We run a chain of restaurants and want robot waiters to carry food from the kitchen to the tables, so that our staff can stay with the guests.
Each is to be a human figure with a lit, friendly face, holding one tray in front of it.

1. We need 120 robots a year.
2. It takes our own trays: magnetic stainless steel, 470 × 320 × 45 mm. Staff lift the tray on and off by hand. Its rim stays between 850 and 1,100 mm above the floor.
3. It carries 5 kg on the tray in service, and takes a proof load of 10 kg without lasting damage.
4. It is at most 1,800 mm high, 700 mm wide and 900 mm long with its tray on, and weighs at most 60 kg.
5. It follows the magnetic strip in our floors, 30 to 50 mm wide, and stops at our 13.56 MHz floor cards. It turns round on the spot within a circle of 1.2 m.
6. It travels at 0.7 m/s or more when loaded, and works an 8-hour shift on one charge.
7. Our floors are level and dry, with edges of up to 3 mm. It must get over these from standstill with 5 kg on the tray.
8. It must notice an obstacle 0.5 m ahead at any height from the floor to 800 mm, and stop from full speed within 0.4 m. Staff need a stop button. A touch at foot height, anywhere across the front, must cut the drives.
9. With the base held, a push of 150 N on the head must do no lasting damage.
10. One person must be able to push a dead robot out of the way. Batteries and control electronics are changed on site without taking the body apart, and a drive is changed with the covers on.

The designer's answer:

## What the brief fixes

Three cases size the robot:

- **Proof load:** 98 N in the middle of the tray, 315 mm ahead of the wheel axle.
- **Head push:** 150 N at 1,459 mm.
- **Floor edge:** 3 mm from rest with 5 kg aboard.

The pieces add up to about 49 kg, against my first allowance of 43 kg. I calculate with 49 kg, and the first robot must be weighed.

## A tall figure on a narrow base

| Choice | Taken | Weighed against it | Why the other loses |
|---|---|---|---|
| Drive axle | under the middle of the base | 230 mm further back | the tray's corner would swing at 730 mm instead of 513 mm, outside the 1.2 m circle |
| Ground contact | two sprung driven wheels, six fixed-height castors | two castors on the centre line | they would run on the strip, and the body would lean sideways on its springs |
| Arms | fixed steel frames | driven elbows | the pair would hold 49 N × 0.311 m = 15 N m all day, for a tray that needs one height |
| Batteries | lead-acid, behind the axle | lithium of equal energy | much lighter, so it loses the counterweight |
| Large shells | vacuum-formed ABS | injection moulding; hand-laid glass fibre | moulds up to 700 mm long for 120 sets a year; or eleven laminated shells per robot |

The batteries weigh 12.4 kg and lie 110 mm behind the axle. They give 13.4 N m against the 15.4 N m of a 5 kg load.

## Getting over the 3 mm edge

Each wheel has a 24 V, 25 W gearmotor with 1.47 N m rated and 2.9 N m peak torque. On a 106 mm tyre, 150 rpm gives 0.83 m/s. The pair pushes with 2 × 2.9 / 0.053 = 109 N at peak.

The springs and the drive units' own weight put 95 N on each driven wheel, which leaves about 343 N on the castors of the loaded robot. If only the front and tail pairs carry it, the front pair takes 209 N. A 75 mm wheel needs 0.43 of its load to climb 3 mm, so 89 N. Dry grip at a friction of 0.6 is 190 × 0.6 = 114 N. Torque and grip both suffice.

Each drive unit slides 8 mm up and down on two 10 mm posts, before and behind the wheel. The posts stand only 5 mm from the tyre's middle plane, so the wheel load hardly cocks the ball bushes. Each spring gives 3.4 N/mm × 9.5 mm = 32 N at rest.

The wheel has its own axle in two 6001 bearings, which keeps its load off the gearhead. At full upward travel it carries 149 N. The outer bearing then sees 149 × 43 / 16 = 400 N, well below its static rating of over 2 kN.

## Staying upright

Loaded, the weight of 533 N acts about 201 mm behind the front castors' contact in their worse position. The driven wheels' springs take away 190 N × 0.226 m. The first castor lifts at 107 − 43 = 64 N m. Peak drive force acting at the centre of mass, about 0.53 m up, gives 58 N m.

A free-standing robot is another matter. Pushed backward at the head, it goes over at 484 × 0.211 / 1.459 = 70 N at most with the tail castors in their worse position. Pushed obliquely, it first leans on its springs, and can go over at 88 / 1.459 = 60 N. Pushed sideways, even one at the brief's limits, 700 mm wide and 60 kg, would hold only 141 N. I therefore treat 150 N as a strength case, as the brief does. Yet any guest can give 70 N, and 49 kg would fall on somebody: the castors must stand further out on every side, on a base up to 700 mm wide. The 350 − 12 − 297 = 41 mm left inside the contact strip, gained all round, raise the 70 N to 484 × 0.252 / 1.459 = 84 N and the 60 N to about (88 + 484 × 0.041) / 1.459 = 74 N at most, to be tested. What has to be worked out first is a stiffer chassis: from its pillars to the front castors the 4 mm plate would reach 172 instead of 131 mm ahead, and sag (172 / 131)³ = 2.3 times as much. The edge sum must then be redone. A guest can still push harder, so the buyer must be told before release that it can be tipped over.

## A skeleton inside the costume

Four pillars stand on a 4 mm chassis and carry the top deck and a welded mast of four 20 mm square tubes. A yoke on the mast holds the shoulder beam and neck post. The covers carry no tray load.

- **Arm frame:** a bent 20 × 20 × 1.5 tube. Its weakest section is at the bolt holes, with a section modulus of about 275 mm³. Proof load gives 15,200 / 275 = 55 MPa, against 355.
- **Head bracket:** 4 mm steel, 72 wide. The push gives 150 × 128 = 19,200 N mm. Just behind the front screws, where the cable hole begins, about 55 mm of width are left, so it sees at most 131 MPa, against 235.
- **Tray seat:** four posts with rubber-coated magnets hold the tray with 24 N, so it still lifts off by hand. Aluminium bearers take the load to the hands' steel spacers.

## Pieces, materials, processes

| Family | Material | Process | What it asks of the shape |
|---|---|---|---|
| Rings, skirt, torso, head | ABS | vacuum forming, trimming | even walls, draft, no undercut |
| Shoulders, hands, neck, console, sensor holders | PA12 | powder printing | 2 to 2.5 mm walls on the covers; bosses for inserts |
| Carrier, tray stays | acrylic | laser | flat outlines |
| Chassis, deck, battery tray | aluminium 5052 | laser, some bent | holes for pressed studs and nuts |
| Wheel plates | S355 | laser, bending | bush seats reamed after bending |
| Mast, yoke | S235 | sawn and laser-cut, welded | flat joints |
| Posts, housings, hubs | aluminium 6061 | turning | hexagon or round bar |
| Axles, guide posts | C45 | turning, grinding; the guide posts must also be hardened for the ball bushes, which isn't specified yet | plain journals |

## Seeing, touching, stopping

Four pairs of ultrasonic rangers look ahead: two in the nose, one under the tray, and one steeply down through windows in the carrier. With 30° beams, at 500 mm before the nose they cover the floor to 225 mm, 675 to 910 mm, and 205 to 690 mm. A single pair in the nose, 110 mm from the middle, would see 110 + 500 × tan 15° = 244 mm to either side, and the front reaches 309 mm. The outer pair, at 178 mm, sees 312 mm, but only at its own height of 92 mm.

A contact strip, 12 mm thick, runs round the whole front, 34 to 62 mm above the floor. A limit switch behind the nose would feel at most its flat, 368 of the base's 594 mm. When pressed, the strip shorts the 8.2 kΩ resistor at its end. A relay on the main board, in series with the stop button, holds only while that resistor is read, so a cut lead opens it too. Opening either turns off both motor bridges and drops relays that lay the motors on brake resistors. A spring-return button at the hip opens the brake circuits, so a dead robot can be pushed.

## Power and cables

Two 12 V, 24 Ah blocks hold 576 Wh. Eight hours at 60 W take 480 Wh.

The loom to head and console climbs inside the mast. A service loop lets the back be plugged up before it is closed. Each motor lead has a free loop, so the suspension does not pull on it. The tray's sensors share one lead, with a plug in the apron.

Motors, castors, ball bushes, bearings, sensors, switches, screen and batteries are bought.

## Building it and opening it again

The chassis is fitted first with floor sensors, guide posts, drives and castors. Then come pillars, deck, mast, lower ring, contact strip and the bonded skirt. Yoke, chest, arms, carrier and head follow, and the back closes the torso.

The rear hatch gives access to the batteries, the main board and the driver board. A drive unit slides off downward once its leads are unplugged and two screws undone from below.

## Check against the brief

The model that follows still lacks the wider base and whatever closes the rangers' gaps at the sides, on the floor and about 230 and 680 mm above it; both hold up its release. The human figure with its lit face and one tray is drawn; whether the face is friendly is for the buyer to judge.

1. 120 a year: met; no process here needs a larger series.
2. Tray: rim height met, 968 mm against 850 to 1,100. Fit: not shown; the stays leave about 1 mm on either side of the tray's walls, whose slope I have assumed. The buyer must be asked for a tray to measure before the stays are settled.
3. 5 kg and 10 kg proof: to be tested; 55 MPa in the arm frame from the proof load.
4. Size: met; 1,600 high, about 620 wide over the contact strip, about 780 long from tray to charging socket. The wider base makes it about 820 long, and must keep within 700 wide with its contact strip on. Mass: about 49 kg, to be weighed.
5. Strip and cards: to be tested on site. Turning circle: met, 1.03 m.
6. Speed: 0.83 m/s at rated motor speed, to be tested loaded. Shift: 480 of 576 Wh at a steady 60 W, to be tested down to the cut-off at 22.5 V.
7. 3 mm edge: to be tested; on a dry floor it takes 89 N, against 109 N from the drives at peak and 114 N of assumed grip. On a wet floor the wheels slip.
8. Obstacle heights: covered by beam geometry, but with overlaps of only 15 to 20 mm, so to be tested, also with soft clothing and objects off to one side. At 92 mm above the floor the nose pairs see 312 mm to either side, and the front reaches 309 mm; on a wider base the outer pair must move out too. Below and above, the sides are missed, since round beams narrow toward their upper and lower edges. On the floor the nose pairs see 178 + √(134² − 92²) = 275 mm to either side. At 230 mm, just above their beams, the pair that looks steeply down sees only about 160 mm, where the skirt reaches about 270 mm. At 680 mm the rangers see only 131 mm, where the skirt reaches about 210 mm. Further rangers or a depth camera for these gaps have to be worked out. Stopping: estimated at 0.25 m, to be tested. Stop button: met, on the back at 1,096 mm. Touch across the whole front: to be tested; the strip reaches 297 + 12 = 309 mm to either side, the base 297 mm, but on the flanks a touch from ahead only grazes it. At the skirt the controller stops when a wheel stalls.
9. Head push: to be tested, also for the mast's foot plate; at most 131 of 235 MPa in the head bracket.
10. Pushing by hand: to be tested. Access to batteries, main board and driver board: met; the hatch's opening is 232 mm wide, the boards 140 mm and each battery 77 mm. Drive change: to be tested, with the robot raised, since the motor's plugs must be reached from below.

Other weak spots remain. There is no holding brake, so the robot creeps on a ramp. A hard blow on the nose can crack the lower ring, since only the strip's rubber softens it; a run into a wall at 0.83 m/s must be worked out before release, and the nose backed from inside if the ring doesn't stand it. Free-standing, the robot tips well before 150 N at the head.

design.py (build123d, millimetres) builds the pieces and their assembly, and ends with product, the parts list, where each made piece names the folder of its shop programs. Its other words: bodies: what moves as one, the first standing still; joins: how the copies of a body hold; joints: a tree, each at 0 in the pose drawn; stops: copies that meet at the end of a range; rolls: how it runs on the floor; springs: their two ends; cables: drawn only; order: each copy with the way it comes from, and how far; show: about six seconds of the product at work; along: threaded on before the wire is fixed; carries: the load of its use; yearly: how many are made in a year; spec: the ratings, loads, sizes and flows of such a product; drives: what moves each axis; tools: tool points with their payload. Part 1 of 4:

FILE: design.py
import math
from bisect import bisect
from functools import cache
from itertools import accumulate

from build123d import *


BOTTOM = (Align.CENTER, Align.CENTER, Align.MIN)
TOP = (Align.CENTER, Align.CENTER, Align.MAX)
SIDES = (1, -1)  # the robot's left and right; it faces -y
UP, DOWN, AHEAD, BEHIND = (0, 0, 1), (0, 0, -1), (0, -1, 0), (0, 1, 0)
CLEAR = {3: 3.4, 4: 4.5, 5: 5.5, 6: 6.6, 8: 9, 10: 11}
PITCH = {3: 0.5, 4: 0.7, 5: 0.8, 6: 1, 8: 1.25, 10: 1.5}
CLINCH_HOLE = {3: 4.2, 4: 5.4, 6: 8.7}
RELIEF = {5: (3.7, 2), 6: (4.4, 2.5), 8: (6.2, 2.5)}  # behind an outside thread: diameter and width


def pair(x, y):
    return [(x, y), (-x, y)]


def corners(x, y, centre=(0, 0)):
    return [(centre[0] + sx * x, centre[1] + sy * y) for sy in SIDES for sx in SIDES]


SHELL, THIN, PRINTED = 3, 2.5, 2  # walls
BOND, SEAM = 0.1, 0.3  # glue line, and half the gap at a parting
TONGUE, TONGUE_PLAY = 10, 0.5  # each parting is backed by a strip, whose tongue locates the loose half
FLOAT = CLEAR[5]  # holes for M4 in the covers, which let a cover settle on its tongue

# ---- Base rings
RIM_Z, LOWER_TOP, LOWER_R, LOWER_EDGE, RING_DRAFT = 30, 140, 297, 10, 3  # the walls lean, to leave the plug
NOSE_Y, NOSE_HALF, NOSE_R = -312, 184, 70
UPPER_Z, HEM_Z, UPPER_R, UPPER_EDGE = 143, 215, 287, 9
STEP_Z, STEP_ROOT, STEP_PLAY = 280, 1.5, 0.25  # the collar that locates the hem and shows in its arch
RING_HOLE, RING_RELIEF = 232, 22  # the opening, and room for the screws of the guide posts
RING_POSTS, RING_STUDS = pair(95, 226) + pair(172, 175) + pair(217, -115) + pair(60, -238), pair(245, 0)
RANGER_X, RANGER_Z, RANGER_PITCH, RANGER_CAN, RANGER_WINDOW = 110, 92, 26, 16, 16
RANGER_COLUMNS = (RANGER_X, -RANGER_X, 178, -178)  # at 500 before the nose the outer pair sees as far to the sides as the contact strip reaches, but only at its own height
HOLDER_T, HOLDER_Y, RANGER_PLUG = 10, NOSE_Y + 16, 7
STRIP_T, STRIP_Z, STRIP_LEAD = 12, (34, 62), 3.5  # the contact strip round the front, below the rangers' windows
SOCKET_Z, SOCKET_D, SOCKET_L, SOCKET_PROUD = 95, 16, 16, 10  # GX16 charging socket at the rear

# ---- Skirt and torso. Rows: z, half width, depth in front and behind, fullness in front and behind, height of the side ridge, y of its crest, draft
SKIRT = (
    (175, 273, 273, 273, 2, 2, 0, -110, 0),
    (250, 270, 270, 270, 2, 2, 0, -100, 0),
    (300, 268, 268, 268, 2, 2, 0, -85, 0),
    (400, 260, 260, 257, 2.15, 2, 4, -76, 0.5),
    (500, 247, 248, 241, 2.4, 2, 8, -76, 1),
    (600, 230, 233, 223, 2.7, 2, 12, -76, 1.5),
    (700, 208, 211, 202, 2.9, 2, 17, -50, 2),
    (765, 192, 193, 184, 3, 2.05, 19, -14, 2.5),
    (795, 181, 183, 170, 3, 2.1, 16, -4, 3),
    (820, 163, 173, 149, 3, 2.3, 4, -4, 3),
    (860, 145, 155, 120, 2.9, 2.6, 0, -4, 3),
    (900, 128, 135, 92, 2.8, 2.8, 0, -4, 3),
    (935, 117, 123, 77, 2.8, 2.8, 0, -4, 3),
)
TORSO = (
    (880, 135, 142, 99, 2.8, 2.8, 0, 0, 3),
    (920, 135, 142, 99, 2.8, 2.8, 0, 0, 3),
    (1000, 141, 148, 111, 3.2, 3, 0, 0, 3),
    (1100, 157, 159, 115, 3.5, 3.2, 0, 0, 3),
    (1170, 166, 164, 115, 3.5, 3.2, 0, 0, 3),
    (1210, 166, 159, 110, 3.4, 3.1, 0, 0, 3),
    (1240, 161, 138, 97, 3.2, 3, 0, 0, 3),
    (1260, 151, 92, 72, 2.9, 2.8, 0, 0, 3),
    (1271, 134, 42, 38, 2.6, 2.6, 0, 0, 3),
    (1275, 100, 12, 12, 2.4, 2.4, 0, 0, 3),
)
HEM_SLOPE = (SKIRT[0][1] - SKIRT[2][1]) / (SKIRT[2][0] - SKIRT[0][0])
STEP_R = [SKIRT[0][1] - (z - SKIRT[0][0]) * HEM_SLOPE - 2 * SHELL - STEP_PLAY for z in (HEM_Z, STEP_Z)]
RIDGE_W, WAIST_Z, TUCK = 45, 900, 14
FOAM_W, FOAM_T = 8, 6  # fills the gap of 4 and more between skirt and torso, which stand on different parts of the frame
GORE_Y, GORE_R, HIP_Z, LAP = -76, 220, 768, 14
GORE = [(-150, 200), (GORE_Y, 325), (GORE_Y, 665), (12, 782)]
ARCH_W, ARCH_Z, ARCH_R = 306, 268, 55
BELLY_HOLE, BELLY_D, BELLY_L, BELLY_NUT, BELLY_PLUG = (55, 858), 8, 14, 2.5, 26  # M8 socket for the tray's cable, at x and z
PLUG_THREAD, TRAY_LEAD_D = 7, 4
HATCH_HALF, HATCH_DROP = 130, TONGUE + 2  # it slides down by this much to free its tongue
HATCH_LOW, HATCH_LOW_Y = (RING_POSTS[0][0], 300), 240  # its screws
DIMPLE_R, DIMPLE_SLOPE = 7, 35
GRILLE_Z, GRILLE_D, GRILLE_PITCH = 450, 5, 12  # lets sound and warm air out, behind all terminals
PANEL_Y, PANEL_EDGE = 103, 15  # the flat of the back
CONSOLE_W, CONSOLE_Z, CONSOLE_Y, CONSOLE_R, CONSOLE_EDGE = 282, (1042, 1166), 140, 14, 8  # the console on the back
SCREEN_Z, SCREEN, SCREEN_DEPTH, SCREEN_SCREWS = 1096, (120, 74), 28, (64, 30)
CONSOLE_SCREWS, CONSOLE_WIRES_D, CONSOLE_WELL = corners(78, 38, (0, SCREEN_Z)), 40, 10
BUTTON_X, STOP_D, STOP_L, POWER_D, POWER_L = 108, 22, 24, 19, 32
BLOCK, BLOCK_TERMINAL, BLOCK_BEAD = (36, 20, 22), 12, (21, 2, 20)  # the contact block ends 46 behind the panel; its bead's bore, width and depth on the barrel
TAG, TAG_PITCH = (2.8, 1, 8), 5  # the power button's
BUTTON_WAYS = [(BUTTON_X, 48), (-BUTTON_X, 30)]  # x and diameter of the openings in the back, for the buttons' terminals and wires
RELEASE_Z = 862  # the brake release, in the middle of the hip cover

# ---- Neck and head
NECK_Y, NECK_D, NECK_FOOT_R, NECK_TOP = -18, 104, 80, 1329
NECKLINE, NECKLINE_Y, COLLAR_Z = (106, 102), -24, 1242
HEAD_Z, HEAD_HALF, HEAD_R = 1459, 156, 141
HEAD_CUT = 7  # each half stops short of its widest line, for draft
HEAD_FLAT_Y, HEAD_SCREW = 108, 25
VISOR = [(0, 1545), (60, 1540), (108, 1523), (133, 1501), (141, 1479), (133, 1451), (104, 1415), (55, 1389), (0, 1381)]
VISOR_Y, VISOR_LAP = -52, 8
EYE_X, EYE_Z, EYE_R, EYE_W = 43, 1483, 10.5, 6
BROW_HALF, BROW_Z, BROW_W = 30, (1490, 1512), 7
MOUTH_HALF, MOUTH_Z, MOUTH_W = 29, (1416, 1427), 10
EAR_Y, EAR_D, EAR_X, EAR_DISH = -27, 76, 165, (40, 28, 2)  # the dish: across its mouth and floor, and deep
CLEAT_RISE, CLEAT_HALF, CLEAT_BAR, CLEAT_HORN = 108, 14, (10, 12), 60  # the bar's depth and height; where the horns end
FACE_BOARD, FACE_HOLES, FACE_Y = (170, 120), (68, 48), -98
FACE_Z = sum((MOUTH_Z[0], BROW_Z[1])) / 2
MASK_Y, MASK_T = FACE_Y - 8, 2

# ---- Arms, tray and carrier
SHOULDER_X, SHOULDER_Z, SHOULDER_R, SHOULDER_TAPER, SHOULDER_IN = 232, 1190, 59, 9, 160
CAP_Y, PARTING_Y, SHOULDER_BACK = -73, -50, 62
CAP_SCREWS = [(193, SHOULDER_Z + 58), (231, SHOULDER_Z + 52), (193, SHOULDER_Z - 58)]
CAP_SEAT, DOT_X, DOT_D = 5, 238, 28
BACK_WAY = max(row[1] for row in TORSO) + 2  # the back slides out between the shoulders
ARM_X, ARM_Y, ARM_D, SLEEVE_TOP = 245, -4, 90, 1100
SPIGOT_D, SPIGOT = ARM_D - 2 * THIN - 0.4, 12
ELBOW_Z, ELBOW_R, ELBOW_SEAT, ELBOW_SPLIT, DISC_D, SPLAY = 952, 50, 22, 24, 42, 7
DISC_PROUD, DISC_DISH = 5, (32, 20, 3)
SLEEVE_L = SLEEVE_TOP - ELBOW_Z - ELBOW_SEAT - 1  # leaves play under the shoulder for the arm frame's tolerance
FOREARM = [(0, ELBOW_R), (45, 48.5), (100, 41), (156, 33)]  # along it, radius
PALM = [(-188, 265, 950, 54, 80), (-218, 263, 947, 46, 88), (-250, 261, 943, 40, 88), (-264, 260, 942, 26, 78)]  # y, x, z, thick, high
FINGER_X, FINGER_Y, FINGER_Z, FINGER_PITCH, FINGER_D = 260, -246, 910, 19.5, 21
FINGERS, FINGER_CURL = (14, 24, 28, 24), 24  # last joints from the little finger up
TRAY, TRAY_Y, TRAY_Z, TRAY_R, TRAY_SHEET = (470, 320, 45), -315, 923, 45, 0.8
CARRIER, CARRIER_Z, CARRIER_T = [(282, -155), (282, -270), (245, -410)], 890, 6  # corners of its left half
CARRIER_TOP = CARRIER_Z + CARRIER_T
BEARER, BEARER_T = [(164, -172), (271, -172), (271, -245), (196, -400), (164, -400)], 6
BEARER_Z = CARRIER_Z - BEARER_T
MAGNETS, MAGNET_D, MAGNET_H, MAGNET_STUD = corners(180, 88, (0, -296)), 22, 6, 6
TRAY_POST_D, TRAY_POST_L = 16, TRAY_Z - MAGNET_H - CARRIER_TOP
# Beams are 30 degrees wide. At 500 before the nose the tray rangers see from 910 down to 675, the knee rangers from 690 to 205, and those in the nose from 225 to the floor.
TRAY_RANGERS, TRAY_DIP, TRAY_RANGER_RISE, HOLDER_H, HOLDER_SCREW = pair(85, -398), 15, 14, 24, 28
KNEE_RANGERS, KNEE_DIP, KNEE_WINDOW, KNEE_WINDOW_Y = pair(68, -215), 35, 64, -255  # they look down through windows in the carrier
TRAY_BOARD, TRAY_HOLES, JUNCTION_Y = (64, 40), (28, 16), -335  # the junction of the carrier's six sensors; it hangs face down in its cover
TRAY_PORTS = {"left ranger": (15, 13), "tray sensor": (0, 13), "right ranger": (-15, 13), "left knee": (15, -13), "infrared": (0, -13), "right knee": (-15, -13), "lead": (25, 0)}
JUNCTION, JUNCTION_EARS, JUNCTION_SEAT, JUNCTION_MOUTHS = (72, 48, 22), [(39, -17), (-39, 17)], 13, (44, 21)
TRAY_SENSOR, TRAY_SENSOR_SIZE, TRAY_SENSOR_SCREW = (0, -392), (28, 20, 21), 9
CARRIER_HOLE = (150, -300)  # for the tray's lead with its plug, and the infrared sensor's
STAY, STAY_Y, STAY_TAB = [(214, CARRIER_TOP), (252, CARRIER_TOP), (236, 952), (221, 952), (214, TRAY_Z)], -350, (223, 243)  # the uprights beside the tray
DOME_Y, DOME_R, DOME_H, DOME_SCREW, EYEPIECE_DROP = -198, 35, 32, 24, 13
DOME_WIRE, EYEPIECE_D, EYEPIECE_L = 12, 12, 26
BOTTLE, BOTTLE_H, KEYS = (165, -285), 203, [(227, -350), (227, -412)]

# ---- Chassis and decks
CHASSIS_Z, CHASSIS_T, CHASSIS_INSET = 133, 4, 17
FLOOR = CHASSIS_Z + CHASSIS_T
PILLARS, PILLAR_L, PILLAR_AF, PILLAR_STUD, PILLAR_THREAD = corners(115, 115), 382, 16, 18, 20
DECK_T, TOP_DECK_Y, TOP_DECK = 2, 2, (272, 376, 50)  # width, depth, corner radius
TOP_Z = FLOOR + PILLAR_L
GROMMET_D, RISERS, CHARGE_HOLE, MAST_HOLE = 28, pair(62, -48), (102, 180), (0, -5)
POWER_HOLES, SIGNAL_HOLES = pair(85, 155), pair(38, 102)
AIR_INLETS = [((170, 0), 60, 90), ((-170, 0), 60, 90), ((0, -205), 100, 60)]
# The four rear castors stand as far out as they can swivel inside the ring, and the front pair near its pillars, where the chassis is stiff; the tail pair straddles the floor strip. With 95 N on each drive wheel all stay down to 63 N m forward with 5 kg
# on the tray (the drives' peak gives 58), 60 N m backward after reversing (53), and 51 N m sideways. Beyond that it leans and rights itself, up to 88 N m or more every way.
# From rest an edge of 3 takes 90 N at most, against 109 N of the drives and 114 N of grip on a dry floor. The robot is for level floors, with no edge over 3 on its track.
FRONT_CASTORS, REAR_CASTORS = pair(127, -246), pair(205, 125) + pair(56, 233)
FRONT_CASTOR, REAR_CASTOR = (75, 24, 100, 20), (63, 22, 84, 18)  # wheel, width, height, trail
FRONT_CASTOR_H, CASTOR_H = FRONT_CASTOR[2], REAR_CASTOR[2]
CASTORS = [(at, FRONT_CASTOR) for at in FRONT_CASTORS] + [(at, REAR_CASTOR) for at in REAR_CASTORS]
CASTOR_PLATE, CASTOR_PLATE_T, CASTOR_HOLES = 60, 2.5, 44  # the usual top plate, whose slots take screws 38 to 48 apart
FRONT_POSTS, REAR_POSTS = ([spot for at in castors for spot in corners(CASTOR_HOLES / 2, CASTOR_HOLES / 2, at)] for castors in (FRONT_CASTORS, REAR_CASTORS))
CASTOR_POSTS = FRONT_POSTS + REAR_POSTS
CASTOR_POST_AF, FRONT_POST_L, CASTOR_POST_L, CASTOR_THREAD = 12, CHASSIS_Z - FRONT_CASTOR_H, CHASSIS_Z - CASTOR_H, 16
POST_AF, POST_STUD, POST_THREAD, RING_POST_L = 10, 16, 12, STEP_Z - SHELL - LOWER_TOP  # the covers' posts: M5 stud, M4 hole
BATTERY, BATTERY_Y, TRAY_T, LIP = (77, 181, 167), 110, 1.5, 18
BATTERY_POLES, POLE_THREAD = (24, BATTERY[1] / 2 - 14, 5), 12  # x, y and height
FUSE, FUSE_LUG = (16, 34, 22), 1.5  # the holder on the plus pole
BATTERY_TOP = FLOOR + TRAY_T + BATTERY[2]
BATTERY_BOLTS, BATTERY_STUDS, PAD_T = pair(86, BATTERY_Y), corners(40, 60, (0, BATTERY_Y))[::3], 3
BRACKET_T, SENSOR_Y, SENSOR_STUDS = 2, -110, pair(70, -95)
TRACK, TRACK_X, TRACK_Z = (160, 20, 22), 65, 38
READER, READER_X, READER_Z, READER_DROP = (80, 44, 50), 25, 62, 10
HOLDER_EARS = pair(20, 12)
HOLDER_STUDS = [(x + u, HOLDER_Y + v) for x in RANGER_COLUMNS for u, v in HOLDER_EARS]
CLIP_STUDS = pair(88, -170) + [(13, -160)]
LEAD_CLIP, LOOM_CLIP, CLIP_BAND, CLIP_TAB = (5, 13, 4), (20, 21, 5), 2.5, 1.6  # P-clips: bore, its distance from the screw, and the screw
CONVERTER, CONVERTER_Y, CONVERTER_EAR = (70, 56, 24), -110, 42
# The boards stand on a plate on the mast and face the hatch; their places are x and z, and their own y points down
BOARD_T, STANDOFF_L, BOARD_PLATE, BOARD_PLATE_T, BOARD_PLATE_Z = 1.6, 10, (150, 172), 2, 676
MAIN_BOARD, MAIN_HOLES, MAIN_AT = (140, 90), (65, 40), (0, 714)
DRIVER_BOARD, DRIVER_HOLES, DRIVER_AT = (140, 70), (65, 30), (0, 628)
BOARD_SCREWS = corners(*MAIN_HOLES, MAIN_AT) + corners(*DRIVER_HOLES, DRIVER_AT)
# The main board's sockets, by their place on it
PORTS = {
    "left encoder": (49, 37), "left ranger": (33, 37), "track": (16, 37), "reader": (-5, 37), "right ranger": (-26, 37), "right encoder": (-46, 37),
    "driver": (60, 14), "voice": (60, -16), "radio": (-60, -20), "supply": (-60, 8), "nose": (-36, 23),
    "tray": (42, -37), "screen": (18, -37), "face": (0, -37), "stop": (-25, -37), "charger": (-48, -37),
}
DRIVER_PORTS = {"supply": (0, 29), "left motor": (38, 29), "right motor": (-38, 29), "signal": (0, -29), "left release": (64, -3), "right release": (-64, -3)}
FACE_PORT = (0, -14)
SPEAKER_AT, SPEAKER_D, SPEAKER_H, SPEAKER_SCREW, TAB_T = (0, -135), 70, 34, 31, 3
MODULE, MODULE_X, MODULE_EAR = (56, 34, 16), 114, 34
RAIL_Y, RAIL_L, RAIL_SCREW, TERMINAL_Y, TERMINAL_DROP = 155, 134, 61, 27, 18
RAIL_UNITS = {  # x, width, height
    "Charge diode": (46, 8, 50), "Charge fuse": (38, 8, 56), "Breaker": (25, 17.5, 68), "Logic fuse": (12, 8, 56), "Battery guard": (-1, 17.5, 64), "Terminal block": (-30, 40, 46),
}
END_STOPS, END_STOP = pair(53, RAIL_Y), (6, 40)
DECK_SCREWS = corners(SPEAKER_SCREW, SPEAKER_SCREW, SPEAKER_AT) + corners(MODULE_X, MODULE_EAR) + pair(RAIL_SCREW, RAIL_Y)

# ---- Drive unit
WHEEL_D, TYRE_W, HUB_D, HUB_X, HUB_LIP = 106, 28, 80, 229, 2
HUB_W = TYRE_W + 2 * HUB_LIP
TYRE_BORE = 78  # stretched onto the hub, between its two lips
HUB_LIP_D, HUB_DISH, HUB_DISH_D, HUB_HOLE, HUB_PCD = 84, 10, 68, 16, 46
AXLE_Z = WHEEL_D / 2
GEARHEAD, GEARHEAD_L, GEARHEAD_PCD, SHAFT_DROP, PILOT_D, SHAFT_D, SHAFT_L = 80, 44, 94, 15, 34, 10, 32  # 80 mm GN flange
MOTOR_SOCKETS = ((112, 30), (137, 22))  # power and encoder: behind the flange, and above the motor's middle
MOTOR_LOOP, MOTOR_LOOP_Z = [(55, -55), (55, -92), (112, -92), (112, RISERS[0][1])], 70  # the slack in the power lead, which follows the suspension
PLATE_X, PLATE_T, PLATE_Z, PLATE_HALF = 150, 4, (20, 112), 45
FORK_Z, FORK_W, FORK_L, WING_H = 88, 36, 114, 44  # the wheel plate's two prongs, before and behind the wheel
PLATE_BEND = 2 * PLATE_T
PILOT_HOLE, SHAFT_SLOT = PILOT_D + 0.6, 12  # the coupling lines the motor up before its bolts are tightened; the slot lets it out downward
GEARHEAD_BOLTS = corners(GEARHEAD_PCD / 8**0.5, GEARHEAD_PCD / 8**0.5, (0, AXLE_Z + SHAFT_DROP))
HOUSING_X, HOUSING_L, HOUSING_D, HOUSING_BORE = PLATE_X + PLATE_T, 72, 40, 24
HOUSING_FLANGE_D, HOUSING_FLANGE, HOUSING_PCD, HOUSING_SPIGOT = 64, 8, 52, 1.5
HOUSING_SPIGOT_D = PILOT_HOLE - 0.2
HOUSING_BOLTS = corners(HOUSING_PCD / 8**0.5, HOUSING_PCD / 8**0.5)
BEARING_BORE, BEARING_D, BEARING_W, BEARING_X = 12, 28, 8, (198, 214)  # 6001
CIRCLIP_D, CIRCLIP_GROOVE = 29.4, 1.3  # DIN 472 28
AXLE_X, AXLE_END, COLLAR_D, AXLE_THREAD, SHAFT_PLAY = 183, 250.5, 16, 14, 0.03
SEAT_D, WHEEL_END_D = BEARING_BORE + 0.01, BEARING_BORE - 0.02  # m5 under the bearings, g7 in the hub
HUB_SPACER = (17, BEARING_BORE + 0.2, HUB_X - BEARING_X[1] - BEARING_W)
COUPLING_X, COUPLING_L, COUPLING_D, COUPLING_SCREW = 166, 31, 20, 24
SMALL_KEY, LARGE_KEY = (3, 12, 1.8, 1.4), (4, 16, 2.5, 1.8)  # DIN 6885: width, length, depth in the shaft and in the hub
SMALL_KEY_X, LARGE_KEY_X = (173, 190.5), 240
# Two ball bushes in the wheel's own plane run on posts that hang from the chassis
GUIDES, GUIDE_D, TRAVEL = [(240, 72), (240, -72)], 10, 8
BUSH_D, BUSH_L, BUSH_FLANGE, BUSH_SCREW, BUSH_SEAT = 19, 55, (40, 25, 6), 14.5, 2  # LMH10LUU
BUSH_SCREWS = [(x + s * BUSH_SCREW, y) for x, y in GUIDES for s in SIDES]
BUSH_TOP = FORK_Z + BUSH_FLANGE[2]
BUMPER_D, BUMPER_T, WASHER_T = 16, 2, 1.6
GUIDE_AF, GUIDE_FOOT, GUIDE_PILOT, GUIDE_THREAD = 22, 8, CHASSIS_T - 0.5, 16
GUIDE_STOP_Z, GUIDE_END_Z = BUSH_TOP + TRAVEL + BUMPER_T, BUSH_TOP - BUSH_L - TRAVEL - BUMPER_T
PIN_D, PIN_L, PIN_HOLE = 4, 10, 3.98
GUIDE_PINS = corners(GUIDES[0][0], GUIDES[0][1] + (GUIDE_AF + PIN_D) / 2 + 0.2)  # beside a flat of each hexagon, so that the post stays put under either screw
SPRING_D, SPRING_WIRE, SPRING_COILS, SPRING_FREE = 21, 2, 6, 40.5  # 3.4 N/mm: two of 32 N and the unit's own weight put 95 N on a wheel, and 5 N each are left at full droop
SPRING_L = CHASSIS_Z - GUIDE_FOOT - BUSH_TOP

# ---- Mast, yoke and arm frames
TUBE, TUBE_WALL, TUBE_R, STEEL_T = 20, 1.5, 3, 4
UPRIGHTS = corners(55, 45, MAST_HOLE)
BEAM, BEAM_WALL, BEAM_HALF, YOKE_T = 30, 2, 260, 6
MAST_Z, YOKE_Z = TOP_Z + DECK_T + STEEL_T, SHOULDER_Z - BEAM // 2 - YOKE_T
UPRIGHT_L = YOKE_Z - YOKE_T - MAST_Z
MAST_TOP, MAST_WINDOW, YOKE_PLATE, YOKE_Y, YOKE_BOLTS = (146, 132), 72, (96, 132), -2, corners(34, 55, (0, -1))
STRAP, STRAP_T, STRAP_X = (122, 24), 3, 30
STRAP_FRONT, STRAP_REAR = UPRIGHTS[2][1] - TUBE / 2 - STRAP_T, UPRIGHTS[0][1] + TUBE / 2 + STRAP_T
BOARD_PLATE_Y = UPRIGHTS[0][1] + TUBE / 2
BOARD_Y = BOARD_PLATE_Y + STANDOFF_L
CHEST_Z, BACK_Z = (1015, 1115), (978, 1150)
BACK_SPACER_L = PANEL_Y - SHELL - STRAP_REAR
FRAME_X, FRAME_BEND, FRAME_TOP, FRAME_END = 255, 60, 1228, -160
LUG_T, LUG_X, LUG_HALF, LUG_BOLT, SHOULDER_SCREW_X = 8, (214, 268), 38, 28, 224
CRUSH_D, CRUSH_WALL, CRUSH_HOLE = 12, 2.5, 12.2
LUG_Y = ARM_Y + TUBE / 2
BEAM_Y = LUG_Y + LUG_T
BEAM_NOTCH = (BEAM_Y + BEAM + 2, BEAM + 4)  # depth and height, in the back
BAR, BAR_Y, BAR_BOLTS = 16, (-245, -130), (-190, -232)
SPACER_AF, SPACER_D, SPACER_L, SPACER_STUD, SPACER_THREAD = 12, 14, ELBOW_Z - BAR // 2 - CARRIER_Z, 14, 17  # across flats and corners
CARRIER_BOLTS = [(s * FRAME_X, y) for s in SIDES for y in BAR_BOLTS]
NECK_POST_D, NECK_POST_WALL, NECK_PLATE_D, NECK_FLANGE, LOOM_D = 40, 2, 90, 3, 28
NECK_PLATE_Z = NECK_TOP - NECK_FLANGE - STEEL_T
NECK_POST_L = NECK_PLATE_Z - YOKE_Z - YOKE_T
NECK_SCREWS = corners(30, 12, (0, NECK_Y + 2))
HEAD_BRACKET_Y, HEAD_BRACKET_T, HEAD_BRACKET_W, NECK_GROMMET_D, FACE_CABLE_Z = -48, 4, 72, 20, 1393
HEAD_SPACER_L = HEAD_FLAT_Y - THIN - HEAD_BRACKET_Y - HEAD_BRACKET_T


# ================================================================ The skin


def evenly(rows, count):
    """Rows at even steps, on curves that pass through the given ones and never overshoot them."""
    steps = [math.hypot(b[0] - a[0], max(abs(v - u) for u, v in zip(a[1:4], b[1:4]))) for a, b in zip(rows, rows[1:])]
    rates = [[(v - u) / h for u, v in zip(a, b)] for a, b, h in zip(rows, rows[1:], steps)]
    slopes = [rates[0], *([2 * p * q / (p + q) if p * q > 0 else 0 for p, q in zip(a, b)] for a, b in zip(rates, rates[1:])), rates[-1]]
    out = []
    for i in range(count):
        s, k = i * sum(steps) / (count - 1), 0
        while k < len(steps) - 1 and s > steps[k]:
            s, k = s - steps[k], k + 1
        t, h = s / steps[k], steps[k]
        out.append([(1 + 2 * t) * (1 - t) ** 2 * a + t * (1 - t) ** 2 * h * p + t * t * (3 - 2 * t) * b + t * t * (t - 1) * h * q for a, b, p, q in zip(rows[k], rows[k + 1], slopes[k], slopes[k + 1])])
    return out


def half_section(z, half, depth, full, ridge, crest, draft, spans):
    """Points from +x round to -x on the side that depth points to; both ends lean in by the draft."""
    fine, lean = [], math.tan(math.radians(draft)) * abs(depth)
    for k in range(401):
        t = math.pi * k / 400
        rise = abs(math.sin(t)) ** (2 / full) if 0 < k < 400 else 0
        sunk = min(max((crest - depth * rise) / RIDGE_W, 0), 1)
        width = half - lean * rise - ridge * sunk * sunk * (3 - 2 * sunk)
        fine.append(Vector(width * math.copysign(abs(math.cos(t)) ** (2 / full), math.cos(t)), depth * rise, z))
    run = [0, *accumulate((b - a).length for a, b in zip(fine, fine[1:]))]
    spots = [(bisect(run, s := run[-1] * k / spans) - 1, s) for k in range(1, spans)]
    return [fine[0], *(fine[i] + (fine[i + 1] - fine[i]) * ((s - run[i]) / (run[i + 1] - run[i])) for i, s in spots), fine[-1]]


@cache
def skin(rows, count, spans, sunk, side, runout):
    """The body lofted through rows, sunk by a wall. side -1 or 1 gives the front or rear half, which runs on past y = 0 by runout."""
    rows, wires = evenly(rows, count), []
    rings = [half_section(z, half, -front, nf, ridge, crest, draft, spans)[:-1] + half_section(z, half, back, nb, 0, 0, draft, spans)[:0:-1] for z, half, front, back, nf, nb, ridge, crest, draft in rows]
    for i, ring in enumerate(rings):
        below, above, lean = rings[max(i - 1, 0)], rings[min(i + 1, count - 1)], math.tan(math.radians(rows[i][-1]))
        inward = [(ring[(j + 1) % len(ring)] - ring[j - 1]).cross(above[j] - below[j]).normalized() for j in range(len(ring))]
        points = [p + n * sunk for p, n in zip(ring, inward)]
        if i in (0, count - 1):
            level = sum(p.Z for p in points) / len(points)
            points = [Vector(p.X, p.Y, level) for p in points]
        left, right = (Vector(p.X, 0, p.Z) for p in (points[0], points[spans]))
        edges = {}
        for way, between in ((-1, points[1:spans]), (1, points[:spans:-1])):
            ends = [Vector(-lean, way * end, 0).normalized() * (between[0] - left).length for end in (1, -1)]
            edges[way] = Edge.make_spline([left, *between, right], ends, parameters=list(range(spans + 1)), scale=False)
        past = [p + Vector(way * 0.06, -side, 0) * runout for p, way in ((right, -1), (left, 1))] if runout else []
        chord = [right, *past, left]
        wires.append(Wire([edges[side], *(Edge.make_line(a, b) for a, b in zip(chord, chord[1:]))] if side else list(edges.values())))
    return Solid.make_loft(wires)


def skirt_skin(sunk=0, side=0, runout=0):
    return skin(SKIRT, 46, 28, sunk, side, runout)


def torso_skin(sunk=0, side=0, runout=0):
    return skin(TORSO, 36, 22, sunk, side, runout)


@cache
def head_skin(sunk, side):
    """The ellipsoid of the head's front (-1) or back (1), sunk by a wall."""
    with BuildPart() as head:
        with BuildSketch(Plane.XY.offset(HEAD_Z).shift_origin((0, NECK_Y - side * HEAD_CUT, HEAD_Z))):
            Ellipse(HEAD_HALF - sunk, HEAD_R - sunk)
            split(bisect_by=Plane.XZ, keep=Keep.TOP if side > 0 else Keep.BOTTOM)
        revolve(axis=Axis((0, NECK_Y - side * HEAD_CUT, HEAD_Z), (1, 0, 0)))
    return head.part


def slab(x=(-600, 600), y=(-600, 600), z=(-600, 1700)):
    x, y, z = sorted(x), sorted(y), sorted(z)
    return Solid.make_box(x[1] - x[0], y[1] - y[0], z[1] - z[0], Plane((x[0], y[0], z[0])))


def upright(y):
    """A sketch plane across y whose own x and y are the robot's x and z; its normal points ahead."""
    return Plane.XZ.offset(-y)


def aim(at, way):
    return Plane(at, z_dir=way).location


def rod(start, way, d, length):
    return Solid.make_cylinder(d / 2, length, Plane(start, z_dir=way))


def base_outline(inset=0):
    """Round behind, and drawn out to a flat nose in front."""
    corner = (NOSE_HALF, NOSE_Y + NOSE_R)
    flank = ((LOWER_R - corner[0]) ** 2 + corner[1] ** 2 - NOSE_R**2) / (2 * (LOWER_R - corner[0] - NOSE_R))
    turn = math.degrees(math.atan2(-corner[1], corner[0] + flank - LOWER_R))
    with BuildSketch() as outline:
        with BuildLine():
            flanks = CenterArc((LOWER_R - flank, 0), flank - inset, -turn, turn)
            nose = CenterArc(corner, NOSE_R - inset, -90, 90 - turn)
            mirror([flanks, nose], about=Plane.YZ)
            Line(*pair(NOSE_HALF, NOSE_Y + inset))
            CenterArc((0, 0), LOWER_R - inset, 0, 180)
        make_face()
    return outline.sketch


def lower_ring_body(sunk=0):
    with BuildPart() as ring:
        extrude(Pos(0, 0, RIM_Z - 6) * base_outline(sunk), LOWER_TOP - sunk - RIM_Z + 6, dir=UP, taper=RING_DRAFT)
        fillet(ring.edges().group_by(Axis.Z)[-1], LOWER_EDGE - sunk)
    return ring.part


def upper_ring_body(sunk=0):
    foot = UPPER_Z - 6
    lean = (HEM_Z - sunk - foot) * math.tan(math.radians(RING_DRAFT))
    with BuildPart() as ring:
        with BuildSketch(Plane.XZ) as section:
            Polygon((0, foot), (UPPER_R - sunk, foot), (UPPER_R - sunk - lean, HEM_Z - sunk), (STEP_R[0] - sunk, HEM_Z - sunk), (STEP_R[1] - sunk, STEP_Z - sunk), (0, STEP_Z - sunk), align=None)
            step, root, ledge, _ = section.vertices().sort_by(Axis.X)[2:]
            fillet([step, ledge], UPPER_EDGE - sunk)
            fillet(section.vertices().sort_by_distance(root)[0], STEP_ROOT + sunk)
        revolve(axis=Axis.Z)
    return ring.part


def gore_outline():
    """What the apron leaves of the blue sides, seen along x."""
    with BuildSketch() as gore:
        with BuildLine():
            FilletPolyline(*GORE, radius=GORE_R)
            Polyline(GORE[-1], (40, GORE[-1][1]), (40, GORE[0][1]), GORE[0])
        make_face()
    return gore.sketch


def arch_outline():
    with BuildSketch() as arch:
        with Locations((0, ARCH_Z - 100)):
            RectangleRounded(ARCH_W, 200, ARCH_R)
    return arch.sketch


def neckline_outline(inset=0):
    with BuildSketch() as neckline:
        with Locations((0, NECKLINE_Y)):
            Ellipse(NECKLINE[0] - inset, NECKLINE[1] - inset)
    return neckline.sketch


def visor_outline():
    with BuildSketch() as visor:
        with BuildLine():
            Spline(*VISOR, *[(-x, z) for x, z in VISOR[-2:0:-1]], periodic=True)
        make_face()
    return visor.sketch


def face_strokes():
    """The centre lines of brows, eyes and mouth, each with its width."""
    strokes = [(Edge.make_three_point_arc((-MOUTH_HALF, MOUTH_Z[1]), (0, MOUTH_Z[0]), (MOUTH_HALF, MOUTH_Z[1])), MOUTH_W)]
    for x, z in pair(EYE_X, EYE_Z):
        strokes.append((Edge.make_circle(EYE_R, Plane((x, z, 0)), 135, 405), EYE_W))
        strokes += [(Edge.make_line((x, BROW_Z[1]), (x + s * BROW_HALF, BROW_Z[0])), BROW_W) for s in SIDES]
    return strokes


def face_outline(grow=0):
    with BuildSketch() as face:
        for line, width in face_strokes():
            if line.geom_type == GeomType.LINE:
                SlotCenterPoint(line @ 0.5, line @ 1, width + 2 * grow)
            else:
                SlotArc(line, width + 2 * grow)
    return face.sketch


@cache
def belly_plane():
    """The apron's outside where the tray's cable goes in."""
    point, normal = min(skirt_skin().find_intersection_points(Axis((BELLY_HOLE[0], -400, BELLY_HOLE[1]), BEHIND)), key=lambda hit: hit[0].Y)
    return Plane(point, z_dir=normal if normal.Y < 0 else -normal)


@cache
def release_plane():
    """The hip cover's outside where the brake release sits."""
    point, normal = max(skirt_skin().find_intersection_points(Axis((0, 400, RELEASE_Z), AHEAD)), key=lambda hit: hit[0].Y)
    return Plane(point, x_dir=(1, 0, 0), z_dir=(0, abs(normal.Y), abs(normal.Z)))


def socket_plane():
    """The lower ring's outside where the charging socket sits."""
    lean = math.radians(RING_DRAFT)
    return Plane((0, LOWER_R - (SOCKET_Z - RIM_Z + 6) * math.tan(lean), SOCKET_Z), x_dir=(1, 0, 0), z_dir=(0, math.cos(lean), math.sin(lean)))


def hatch_seats():
    """Where the hatch's inside bears on its bracket."""
    return [(x, HATCH_LOW_Y, z) for x, z in pair(*HATCH_LOW)]


def dimples(sunk=0):
    slope = math.radians(DIMPLE_SLOPE)
    floor = DIMPLE_R + sunk * math.tan(slope / 2)
    return [Solid.make_cone(floor, floor + 30 / math.tan(slope), 30, Plane((x, y + SHELL - sunk, z), z_dir=BEHIND)) for x, y, z in hatch_seats()]


def grille_holes():
    return [(i * GRILLE_PITCH, GRILLE_Z + j * GRILLE_PITCH) for j in range(-2, 3) for i in range(-3, 4) if abs(i) + abs(j) < 5]


def ranger_windows():
    return [(x, RANGER_Z + s * RANGER_PITCH / 2) for x in RANGER_COLUMNS for s in SIDES]


def ranger_seat(dip):
    """The back of a holder on the carrier, on which the ranger's board lies; z is the beam."""
    return Plane(Pos(0, 0, TRAY_RANGER_RISE) * Rot(90 + dip, 0, 0))


# ================================================================ Formed shells


def make_lower_ring():
    with BuildPart() as ring:
        add(lower_ring_body() & slab(z=(RIM_Z, LOWER_TOP + 1)))
        add(lower_ring_body(SHELL), mode=Mode.SUBTRACT)
        with BuildSketch(Plane.XY.offset(LOWER_TOP)):
            Circle(RING_HOLE)
            with Locations(RING_POSTS):
                Circle(CLEAR[5] / 2)
            with Locations(RING_STUDS):
                Circle(CLEAR[4] / 2)
            with Locations(corners(*GUIDES[0])):
                Circle(RING_RELIEF / 2)
        extrude(amount=-2 * SHELL, mode=Mode.SUBTRACT)
        with BuildSketch(upright(NOSE_Y)):
            with Locations(ranger_windows()):
                Circle(RANGER_WINDOW / 2)
            with Locations((0, sum(STRIP_Z) / 2)):  # for the contact strip's lead
                Circle(STRIP_LEAD / 2 + 0.75)
        extrude(amount=-20, mode=Mode.SUBTRACT)
        with Locations(socket_plane()):
            Cylinder(SOCKET_D / 2 + 0.25, 20, mode=Mode.SUBTRACT)
    return ring.part


def make_upper_ring():
    with BuildPart() as ring:
        add(upper_ring_body() & slab(z=(UPPER_Z, STEP_Z + 1)))
        add(upper_ring_body(SHELL), mode=Mode.SUBTRACT)
        with BuildSketch(Plane.XY.offset(STEP_Z)):
            Circle(RING_HOLE)
            with Locations(RING_POSTS):
                Circle(CLEAR[4] / 2)
        extrude(amount=-2 * SHELL, mode=Mode.SUBTRACT)
    return ring.part


def make_apron():
    with BuildPart() as apron:
        add(skirt_skin() & slab(y=(-SEAM, -400), z=(HEM_Z + SEAM, WAIST_Z + TUCK)))
        add(skirt_skin(SHELL), mode=Mode.SUBTRACT)
        extrude(Plane.YZ * gore_outline(), 300, both=True, mode=Mode.SUBTRACT)
        extrude(Plane.XZ * arch_outline(), 300, dir=AHEAD, mode=Mode.SUBTRACT)
        with Locations(belly_plane()):
            Cylinder(BELLY_D / 2 + 0.25, 20, mode=Mode.SUBTRACT)
    return apron.part


@cache
def make_left_skirt_side():
    """Runs on under apron and hip cover to the waist, and backs their joint."""
    with BuildPart() as side:
        add(skirt_skin(SHELL + BOND) & slab(x=(HATCH_HALF - LAP, 400), y=(GORE[0][0] - LAP, 400), z=(HEM_Z + STEP_ROOT, WAIST_Z)))
        add(skirt_skin(2 * SHELL + BOND), mode=Mode.SUBTRACT)
    return side.part


def make_right_skirt_side():
    return mirror(make_left_skirt_side(), Plane.YZ)


def make_hip_cover():
    with BuildPart() as cover:
        add(skirt_skin() & slab(y=(SEAM, 400), z=(HIP_Z, WAIST_Z + TUCK)))
        add(skirt_skin(SHELL), mode=Mode.SUBTRACT)
        with Locations(release_plane()):
            Cylinder(STOP_D / 2 + 0.25, 20, mode=Mode.SUBTRACT)
    return cover.part


def make_hatch():
    with BuildPart() as hatch:
        add(skirt_skin() & slab(x=(-HATCH_HALF, HATCH_HALF), y=(50, 400), z=(HEM_Z + HATCH_DROP, HIP_Z - 1)))
        add(dimples(), mode=Mode.SUBTRACT)
        add(skirt_skin(SHELL).cut(*dimples(SHELL)), mode=Mode.SUBTRACT)
        with BuildSketch(upright(100)):
            with Locations([(x, z) for x, _, z in hatch_seats()]):
                Circle(FLOAT / 2)
            with Locations(grille_holes()):
                Circle(GRILLE_D / 2)
        extrude(amount=-200, mode=Mode.SUBTRACT)
    return hatch.part


def make_chest():
    with BuildPart() as chest:
        add(torso_skin() & slab(y=(-SEAM, -400), z=(WAIST_Z, NECK_TOP)))
        add(torso_skin(SHELL), mode=Mode.SUBTRACT)
        extrude(Pos(0, 0, COLLAR_Z - 20) * neckline_outline(), 80, mode=Mode.SUBTRACT)
    return chest.part


def back_body(sunk=0):
    with BuildPart() as back:
        add(torso_skin(sunk, 1, 6) & slab(y=(-50, PANEL_Y - sunk)))
        fillet(back.faces().filter_by(Plane.XZ).sort_by(Axis.Y)[-1].edges(), PANEL_EDGE - sunk)
    return back.part


def back_screws():
    return [p for z in BACK_Z for p in pair(STRAP_X, z)]


def make_back():
    with BuildPart() as back:
        add(back_body() & slab(y=(SEAM, 400), z=(WAIST_Z, NECK_TOP)))
        add(back_body(SHELL), mode=Mode.SUBTRACT)
        extrude(Pos(0, 0, COLLAR_Z - 20) * neckline_outline(), 80, mode=Mode.SUBTRACT)
        add(slab(y=(-1, BEAM_NOTCH[0]), z=(SHOULDER_Z - BEAM_NOTCH[1] / 2, SHOULDER_Z + BEAM_NOTCH[1] / 2)), mode=Mode.SUBTRACT)
        with BuildSketch(upright(PANEL_Y + 1)):
            with Locations((0, SCREEN_Z)):
                Circle(CONSOLE_WIRES_D / 2)
            with Locations(back_screws()):
                Circle(FLOAT / 2)
            with Locations(CONSOLE_SCREWS):
                Circle(CLEAR[4] / 2)
        extrude(amount=10, mode=Mode.SUBTRACT)
        add([rod((x, PANEL_Y + 1, SCREEN_Z), AHEAD, d, 40) for x, d in BUTTON_WAYS], mode=Mode.SUBTRACT)
    return back.part


def make_face_shell():
    with BuildPart() as face:
        add(head_skin(0, -1) & slab(y=(NECK_Y - SEAM, -400), z=(NECK_TOP + SEAM, 1700)))
        add(head_skin(THIN, -1), mode=Mode.SUBTRACT)
        extrude(upright(NECK_Y - 10) * visor_outline(), 200, dir=AHEAD, mode=Mode.SUBTRACT)
    return face.part


def make_head_back():
    with BuildPart() as back:
        add(head_skin(0, 1) & slab(y=(NECK_Y + SEAM, HEAD_FLAT_Y), z=(NECK_TOP + SEAM, 1700)))
        add(head_skin(THIN, 1) & slab(y=(-400, HEAD_FLAT_Y - THIN)), mode=Mode.SUBTRACT)
        add([rod((0, HEAD_FLAT_Y + 1, HEAD_Z + s * HEAD_SCREW), AHEAD, FLOAT, 10) for s in SIDES], mode=Mode.SUBTRACT)
    return back.part


def behind_the_visor():
    return slab(y=(VISOR_Y, -400), z=(VISOR[-1][1] - VISOR_LAP, VISOR[0][1] + VISOR_LAP))


def make_visor():
    """One unbroken sheet; the face shines through its tint."""
    with BuildPart() as visor:
        add(head_skin(THIN + BOND, -1) & behind_the_visor())
        add(head_skin(2 * THIN + BOND, -1), mode=Mode.SUBTRACT)
    return visor.part


def mask_body(sunk=0):
    return head_skin(2 * (THIN + BOND) + sunk, -1) & slab(y=(MASK_Y - MASK_T + sunk, 0))


def make_face_mask():
    """Hides the inside of the head, and is open only at brows, eyes and mouth."""
    with BuildPart() as mask:
        add(mask_body() & behind_the_visor())
        add(mask_body(MASK_T), mode=Mode.SUBTRACT)
        extrude(upright(MASK_Y) * face_outline(), MASK_T, dir=AHEAD, mode=Mode.SUBTRACT)
    return mask.part


# ================================================================ Printed covers


def make_light_guide():
    """A diffuser just ahead of the LEDs, whose ribs fill the mask's openings; it carries the board."""
    with BuildPart() as guide:
        with BuildSketch(upright(MASK_Y)):
            with Locations((0, FACE_Z)):
                RectangleRounded(FACE_BOARD[0] - 12, FACE_BOARD[1] - 4, 14)
        extrude(amount=-PRINTED)
        extrude(upright(MASK_Y) * face_outline(-0.3), MASK_T, dir=AHEAD)
        for x, z in corners(*FACE_HOLES, (0, FACE_Z)):
            add(rod((x, FACE_Y, z), AHEAD, 8, FACE_Y - MASK_Y))
            add(rod((x, FACE_Y, z), AHEAD, 4, 6), mode=Mode.SUBTRACT)
    return guide.part


def dish(at, mouth, floor, deep):
    """The hollow in a cap that faces +x."""
    return Solid.make_cone(mouth / 2, floor / 2, deep, Plane(at, z_dir=(-1, 0, 0)))


def make_ear():
    with BuildPart() as ear:
        with Locations(aim((EAR_X - 40, EAR_Y, HEAD_Z), (1, 0, 0))):
            Cylinder(EAR_D / 2, 40, align=BOTTOM)
        fillet(ear.edges().sort_by(Axis.X)[-1], 9)
        add(dish((EAR_X, EAR_Y, HEAD_Z), *EAR_DISH), mode=Mode.SUBTRACT)
        add(head_skin(-BOND, -1), mode=Mode.SUBTRACT)
        with BuildSketch(upright(NECK_Y - 2)):  # the head's back slides in under it
            with Locations((0, HEAD_Z)):
                Ellipse(HEAD_HALF + 0.6, HEAD_R + 0.6)
        extrude(amount=-60, mode=Mode.SUBTRACT)
    return ear.part


def make_head_cleat():
    """A bar for the head bracket, and two horns that are bonded along the face's rim; their tongues locate the head's back."""
    parting, inner, front = NECK_Y - SEAM, THIN + BOND + CLEAT_BAR[1] / 3, HEAD_BRACKET_Y - CLEAT_BAR[0]
    bar, horns = [HEAD_Z + CLEAT_RISE + s * CLEAT_BAR[1] / 2 for s in SIDES], (HEAD_Z + CLEAT_HORN, HEAD_Z + CLEAT_RISE + LAP)
    with BuildPart() as cleat:
        add([slab(y=(parting - LAP, parting), z=horns), slab(y=(front, parting), z=bar)])
        add(head_skin(THIN + BOND, -1), mode=Mode.INTERSECT)
        add(head_skin(inner, -1) - slab(y=(front - 1, HEAD_BRACKET_Y), z=horns), mode=Mode.SUBTRACT)
        add((head_skin(THIN + TONGUE_PLAY, 1) & slab(y=(parting, NECK_Y + TONGUE), z=horns)) - head_skin(inner, 1))
        add([rod((x, HEAD_BRACKET_Y, z), AHEAD, 5, CLEAT_BAR[0]) for x, z in pair(CLEAT_HALF, HEAD_Z + CLEAT_RISE)], mode=Mode.SUBTRACT)
    return cleat.part


def make_chest_mount():
    spots = [p for z in CHEST_Z for p in pair(STRAP_X, z)]
    with BuildPart() as mount:
        with BuildSketch(upright(STRAP_FRONT)):
            with Locations((0, sum(CHEST_Z) / 2)):
                RectangleRounded(2 * STRAP_X + 24, CHEST_Z[1] - CHEST_Z[0] + 24, 12)
                RectangleRounded(2 * STRAP_X - 20, CHEST_Z[1] - CHEST_Z[0] - 20, 8, mode=Mode.SUBTRACT)
        extrude(amount=150)
        add(torso_skin(SHELL + BOND + THIN), mode=Mode.SUBTRACT)
        add([rod((x, STRAP_FRONT, z), AHEAD, 13, 150) for x, z in spots])
        add(torso_skin(SHELL + BOND), mode=Mode.INTERSECT)
        add([rod((x, STRAP_FRONT, z), AHEAD, 5, 14) for x, z in spots], mode=Mode.SUBTRACT)
        add([rod((x, STRAP_FRONT - 12, z), AHEAD, 8, 150) for x, z in spots], mode=Mode.SUBTRACT)
    return mount.part


@cache
def make_left_seam_strip():
    """Bonded inside the chest, with its step flush with the trimmed edge; its tongue locates the back."""
    heights = (WAIST_Z + TUCK + 4, NECK_TOP)
    with BuildPart() as strip:
        add(torso_skin(SHELL + BOND) & slab((NECKLINE[0] + 2, 400), (-LAP, -SEAM), heights))
        add(torso_skin(SHELL + TONGUE_PLAY) & slab((NECKLINE[0] + 2, 400), (-SEAM, TONGUE), heights))
        add(torso_skin(2 * SHELL + TONGUE_PLAY), mode=Mode.SUBTRACT)
    return strip.part


def make_right_seam_strip():
    return mirror(make_left_seam_strip(), Plane.YZ)


def make_hatch_tongue():
    """Bonded along the top of the hatch and tucked up under the hip cover, so that spills run off outside."""
    half, parting = HATCH_HALF - LAP - TONGUE_PLAY, HIP_Z - 1
    with BuildPart() as tongue:
        add(skirt_skin(SHELL + BOND) & slab((-half, half), (50, 400), (parting - LAP, parting)))
        add(Pos(0, -2 * TONGUE_PLAY, 0) * skirt_skin(SHELL + BOND) & slab((-half, half), (50, 400), (parting, HIP_Z + TONGUE)))
        add(skirt_skin(2 * SHELL + BOND), mode=Mode.SUBTRACT)
    return tongue.part


def console_body(sunk=0):
    with BuildPart() as console:
        with BuildSketch(upright(CONSOLE_Y - sunk)):
            with Locations((0, sum(CONSOLE_Z) / 2)):
                RectangleRounded(CONSOLE_W - 2 * sunk, CONSOLE_Z[1] - CONSOLE_Z[0] - 2 * sunk, CONSOLE_R - sunk)
        extrude(amount=CONSOLE_Y - 20)
        fillet(console.edges().group_by(Axis.Y)[-1], CONSOLE_EDGE - sunk)
    return console.part

def make_console():
    """Carries the screen and the two buttons."""
    with BuildPart() as console:
        add(console_body())
        add(console_body(THIN), mode=Mode.SUBTRACT)
        add(torso_skin(-1) & slab(y=(0, PANEL_Y + SEAM)), mode=Mode.SUBTRACT)
        add([rod((x, PANEL_Y, z), BEHIND, 11, CONSOLE_Y - PANEL_Y - 1) for x, z in CONSOLE_SCREWS])
        add([rod((x, PANEL_Y, z), BEHIND, 5, 12) for x, z in CONSOLE_SCREWS], mode=Mode.SUBTRACT)
        with BuildSketch(upright(CONSOLE_Y)):
            with Locations((0, SCREEN_Z)):
                RectangleRounded(SCREEN[0] + 1, SCREEN[1] + 1, 6)
            with Locations(corners(*SCREEN_SCREWS, (0, SCREEN_Z))):
                Circle(CLEAR[3] / 2)
            for x, d in ((BUTTON_X, STOP_D), (-BUTTON_X, POWER_D)):
                with Locations((x, SCREEN_Z)):
                    Circle(d / 2 + 0.2)
            with Locations(back_screws()[2:]):  # for the driver
                Circle(CONSOLE_WELL / 2)
        extrude(amount=THIN, mode=Mode.SUBTRACT)
    return console.part


def neck_body(sunk=0):
    r, foot = NECK_D / 2 - sunk, NECK_FOOT_R - sunk
    low, high = COLLAR_Z + BOND + sunk, NECK_TOP - NECK_FLANGE * bool(sunk)
    with BuildPart() as neck:
        with BuildSketch(upright(NECK_Y)):
            with BuildLine():
                Polyline((r, COLLAR_Z + 52), (r, high), (0, high), (0, low), (foot, low), (foot, COLLAR_Z + 9 - sunk / 2))
                TangentArc((r, COLLAR_Z + 52), (foot, COLLAR_Z + 9 - sunk / 2), tangent=(0, -1))
            make_face()
        revolve(axis=Axis((0, NECK_Y, 0), UP))
    return neck.part


def make_neck():
    with BuildPart() as neck:
        add(neck_body())
        add(neck_body(PRINTED), mode=Mode.SUBTRACT)
        add(rod((0, NECK_Y, COLLAR_Z), UP, 2 * NECK_FOOT_R - 20, 4), mode=Mode.SUBTRACT)
        with BuildSketch(Plane.XY.offset(NECK_TOP)):
            with Locations((0, NECK_Y)):
                Circle(LOOM_D / 2)
            with Locations(NECK_SCREWS):
                Circle(CLEAR[4] / 2)
        extrude(amount=-10, mode=Mode.SUBTRACT)
    return neck.part


def make_collar():
    with BuildPart() as collar:
        extrude(Pos(0, 0, COLLAR_Z - PRINTED) * neckline_outline(0.8), 50)
        add(torso_skin(0.3), mode=Mode.INTERSECT)
        extrude(Pos(0, 0, COLLAR_Z) * neckline_outline(4), 50, mode=Mode.SUBTRACT)
        add(rod((0, NECK_Y, COLLAR_Z - 5), UP, 2 * NECK_FOOT_R - 20, 10), mode=Mode.SUBTRACT)
    return collar.part


def shoulder_body(y, edge, sunk=0):
    """The D-shaped prism from the parting to y, rounded there, and open toward the torso."""
    r, lean, inner = SHOULDER_R - sunk, math.radians(SHOULDER_TAPER), SHOULDER_IN - 30
    touch = (SHOULDER_X + r * math.sin(lean), r * math.cos(lean))
    rise = touch[1] + (touch[0] - inner) * math.tan(lean)
    way = math.copysign(1, y - PARTING_Y)
    with BuildPart() as shoulder:
        with BuildSketch(upright(PARTING_Y - way * bool(sunk))):
            with BuildLine():
                ThreePointArc((touch[0], SHOULDER_Z + touch[1]), (SHOULDER_X + r, SHOULDER_Z), (touch[0], SHOULDER_Z - touch[1]))
                Polyline((touch[0], SHOULDER_Z - touch[1]), (inner, SHOULDER_Z - rise), (inner, SHOULDER_Z + rise), (touch[0], SHOULDER_Z + touch[1]))
            make_face()
        extrude(amount=abs(y - PARTING_Y) - sunk + bool(sunk), dir=(0, way, 0))
        fillet([e for e in shoulder.edges().group_by(Axis.Y)[-1 if way > 0 else 0] if e.center().X > inner + 1], edge - sunk)
    return shoulder.part


def shoulder_screws():
    return [(SHOULDER_SCREW_X, SHOULDER_Z + s * LUG_BOLT) for s in SIDES]


@cache
def make_left_shoulder():
    with BuildPart() as room:
        add(shoulder_body(SHOULDER_BACK, 28, PRINTED))
        add(rod((ARM_X, ARM_Y, SLEEVE_TOP + 3), UP, ARM_D - 2 * PRINTED, SHOULDER_Z - SLEEVE_TOP - 8))
        add(rod((ARM_X, ARM_Y, SLEEVE_TOP + 4), DOWN, SPIGOT_D - 2 * PRINTED, 30))
        add([rod((x, PARTING_Y - 2, z), BEHIND, 12, 14) for x, z in CAP_SCREWS], mode=Mode.SUBTRACT)
        add([rod((x, BEAM_Y, z), BEHIND, 12, 60) for x, z in shoulder_screws()], mode=Mode.SUBTRACT)
        for (x, z), s in zip(shoulder_screws(), SIDES):  # ribs tie the bosses to the walls
            add(slab((SHOULDER_IN + 20, 300), (BEAM_Y + 4, 80), (z - THIN / 2, z + THIN / 2)), mode=Mode.SUBTRACT)
            add(slab((x - THIN / 2, x + THIN / 2), (BEAM_Y + 4, 80), (z, z + s * 40)), mode=Mode.SUBTRACT)
    with BuildPart() as shoulder:
        add(shoulder_body(SHOULDER_BACK, 28))
        add(rod((ARM_X, ARM_Y, SLEEVE_TOP), UP, ARM_D, SHOULDER_Z - SLEEVE_TOP - 5))
        add(rod((ARM_X, ARM_Y, SLEEVE_TOP), DOWN, SPIGOT_D, SPIGOT))
        chamfer(shoulder.edges().sort_by(Axis.Z)[0], 0.8)
        add(room.part, mode=Mode.SUBTRACT)
        add([slab(x=(0, SHOULDER_IN)), slab(x=(0, BACK_WAY), y=(ARM_Y, 400)), torso_skin(-1)], mode=Mode.SUBTRACT)
        add([rod((x, PARTING_Y, z), BEHIND, 4, 9) for x, z in CAP_SCREWS], mode=Mode.SUBTRACT)
        add([rod((x, BEAM_Y, z), BEHIND, 5, 12) for x, z in shoulder_screws()], mode=Mode.SUBTRACT)
    return shoulder.part


def make_right_shoulder():
    return mirror(make_left_shoulder(), Plane.YZ)


@cache
def make_left_shoulder_cap():
    dot = (DOT_X, CAP_Y, SHOULDER_Z)
    with BuildPart() as room:
        add(shoulder_body(CAP_Y, 20, PRINTED))
        add([rod((x, PARTING_Y + 2, z), AHEAD, 12, 40) for x, z in CAP_SCREWS], mode=Mode.SUBTRACT)
        add(rod(dot, BEHIND, DOT_D + 22, 4), mode=Mode.SUBTRACT)
    with BuildPart() as cap:
        add(shoulder_body(CAP_Y, 20))
        add(room.part, mode=Mode.SUBTRACT)
        add([slab(x=(0, SHOULDER_IN)), torso_skin(-1)], mode=Mode.SUBTRACT)
        with Locations(aim(dot, BEHIND)):
            Cone(DOT_D / 2 + 9, DOT_D / 2 + 1, 2, align=BOTTOM, mode=Mode.SUBTRACT)
            Cylinder(4.1, 10, mode=Mode.SUBTRACT)
        add([rod((x, PARTING_Y, z), AHEAD, CLEAR[3], 40) for x, z in CAP_SCREWS], mode=Mode.SUBTRACT)
        add([rod((x, PARTING_Y - CAP_SEAT, z), AHEAD, 7, 40) for x, z in CAP_SCREWS], mode=Mode.SUBTRACT)
    return cap.part


def make_right_shoulder_cap():
    return mirror(make_left_shoulder_cap(), Plane.YZ)


def make_shoulder_dot():
    with BuildPart() as dot:
        Cylinder(DOT_D / 2, 5, align=BOTTOM)
        fillet(dot.edges().sort_by(Axis.Z)[-1], 4)
        Cylinder(3.9, 3, align=TOP)
        chamfer(dot.edges().sort_by(Axis.Z)[0], 0.5)
    return dot.part


def make_sleeve():
    with BuildPart() as sleeve:
        with BuildSketch():
            Circle(ARM_D / 2)
            Circle(ARM_D / 2 - THIN, mode=Mode.SUBTRACT)
        extrude(amount=SLEEVE_L)
    return sleeve.part


@cache
def forearm_body(sunk=0):
    """Ball and taper about -y, from the middle of the elbow; a cone at the wrist enters the hand."""
    line = [(r - sunk, -s) for s, r in FOREARM]
    nose = (line[-1][0] - 4.5, line[-1][1] - 8)
    tip = nose[1] - 2 * (sunk > 0) + min(sunk, 0)
    with BuildPart() as forearm:
        with BuildSketch():
            with BuildLine():
                CenterArc((0, 0), ELBOW_R - sunk, 90, -90)
                Spline(*line, tangents=((0, -1), (-0.12, -1)))
                Polyline(line[-1], (nose[0], tip), (0, tip), (0, ELBOW_R - sunk))
            make_face()
        revolve(axis=Axis.Y)
    return Rot(0, 90, 0) * forearm.part


@cache
def forearm_shell():
    with BuildPart() as shell:
        add(forearm_body())
        add(rod((0, 0, ELBOW_SEAT), UP, ARM_D + 0.6, 50), mode=Mode.SUBTRACT)
        add(rod((0, 0, ELBOW_SEAT), UP, SPIGOT_D, SPIGOT))
        add(forearm_body(PRINTED) - rod((0, 0, ELBOW_SEAT - 3), UP, ARM_D + 5, 50), mode=Mode.SUBTRACT)
        add(rod((0, 0, 0), UP, SPIGOT_D - 2 * PRINTED, 60), mode=Mode.SUBTRACT)
    return shell.part


def make_forearm():
    with BuildPart() as forearm:
        add(forearm_shell())
        split(bisect_by=upright(ELBOW_SPLIT))
    return forearm.part


def make_elbow():
    with BuildPart() as elbow:
        add(forearm_shell())
        split(bisect_by=upright(ELBOW_SPLIT), keep=Keep.BOTTOM)
    return elbow.part
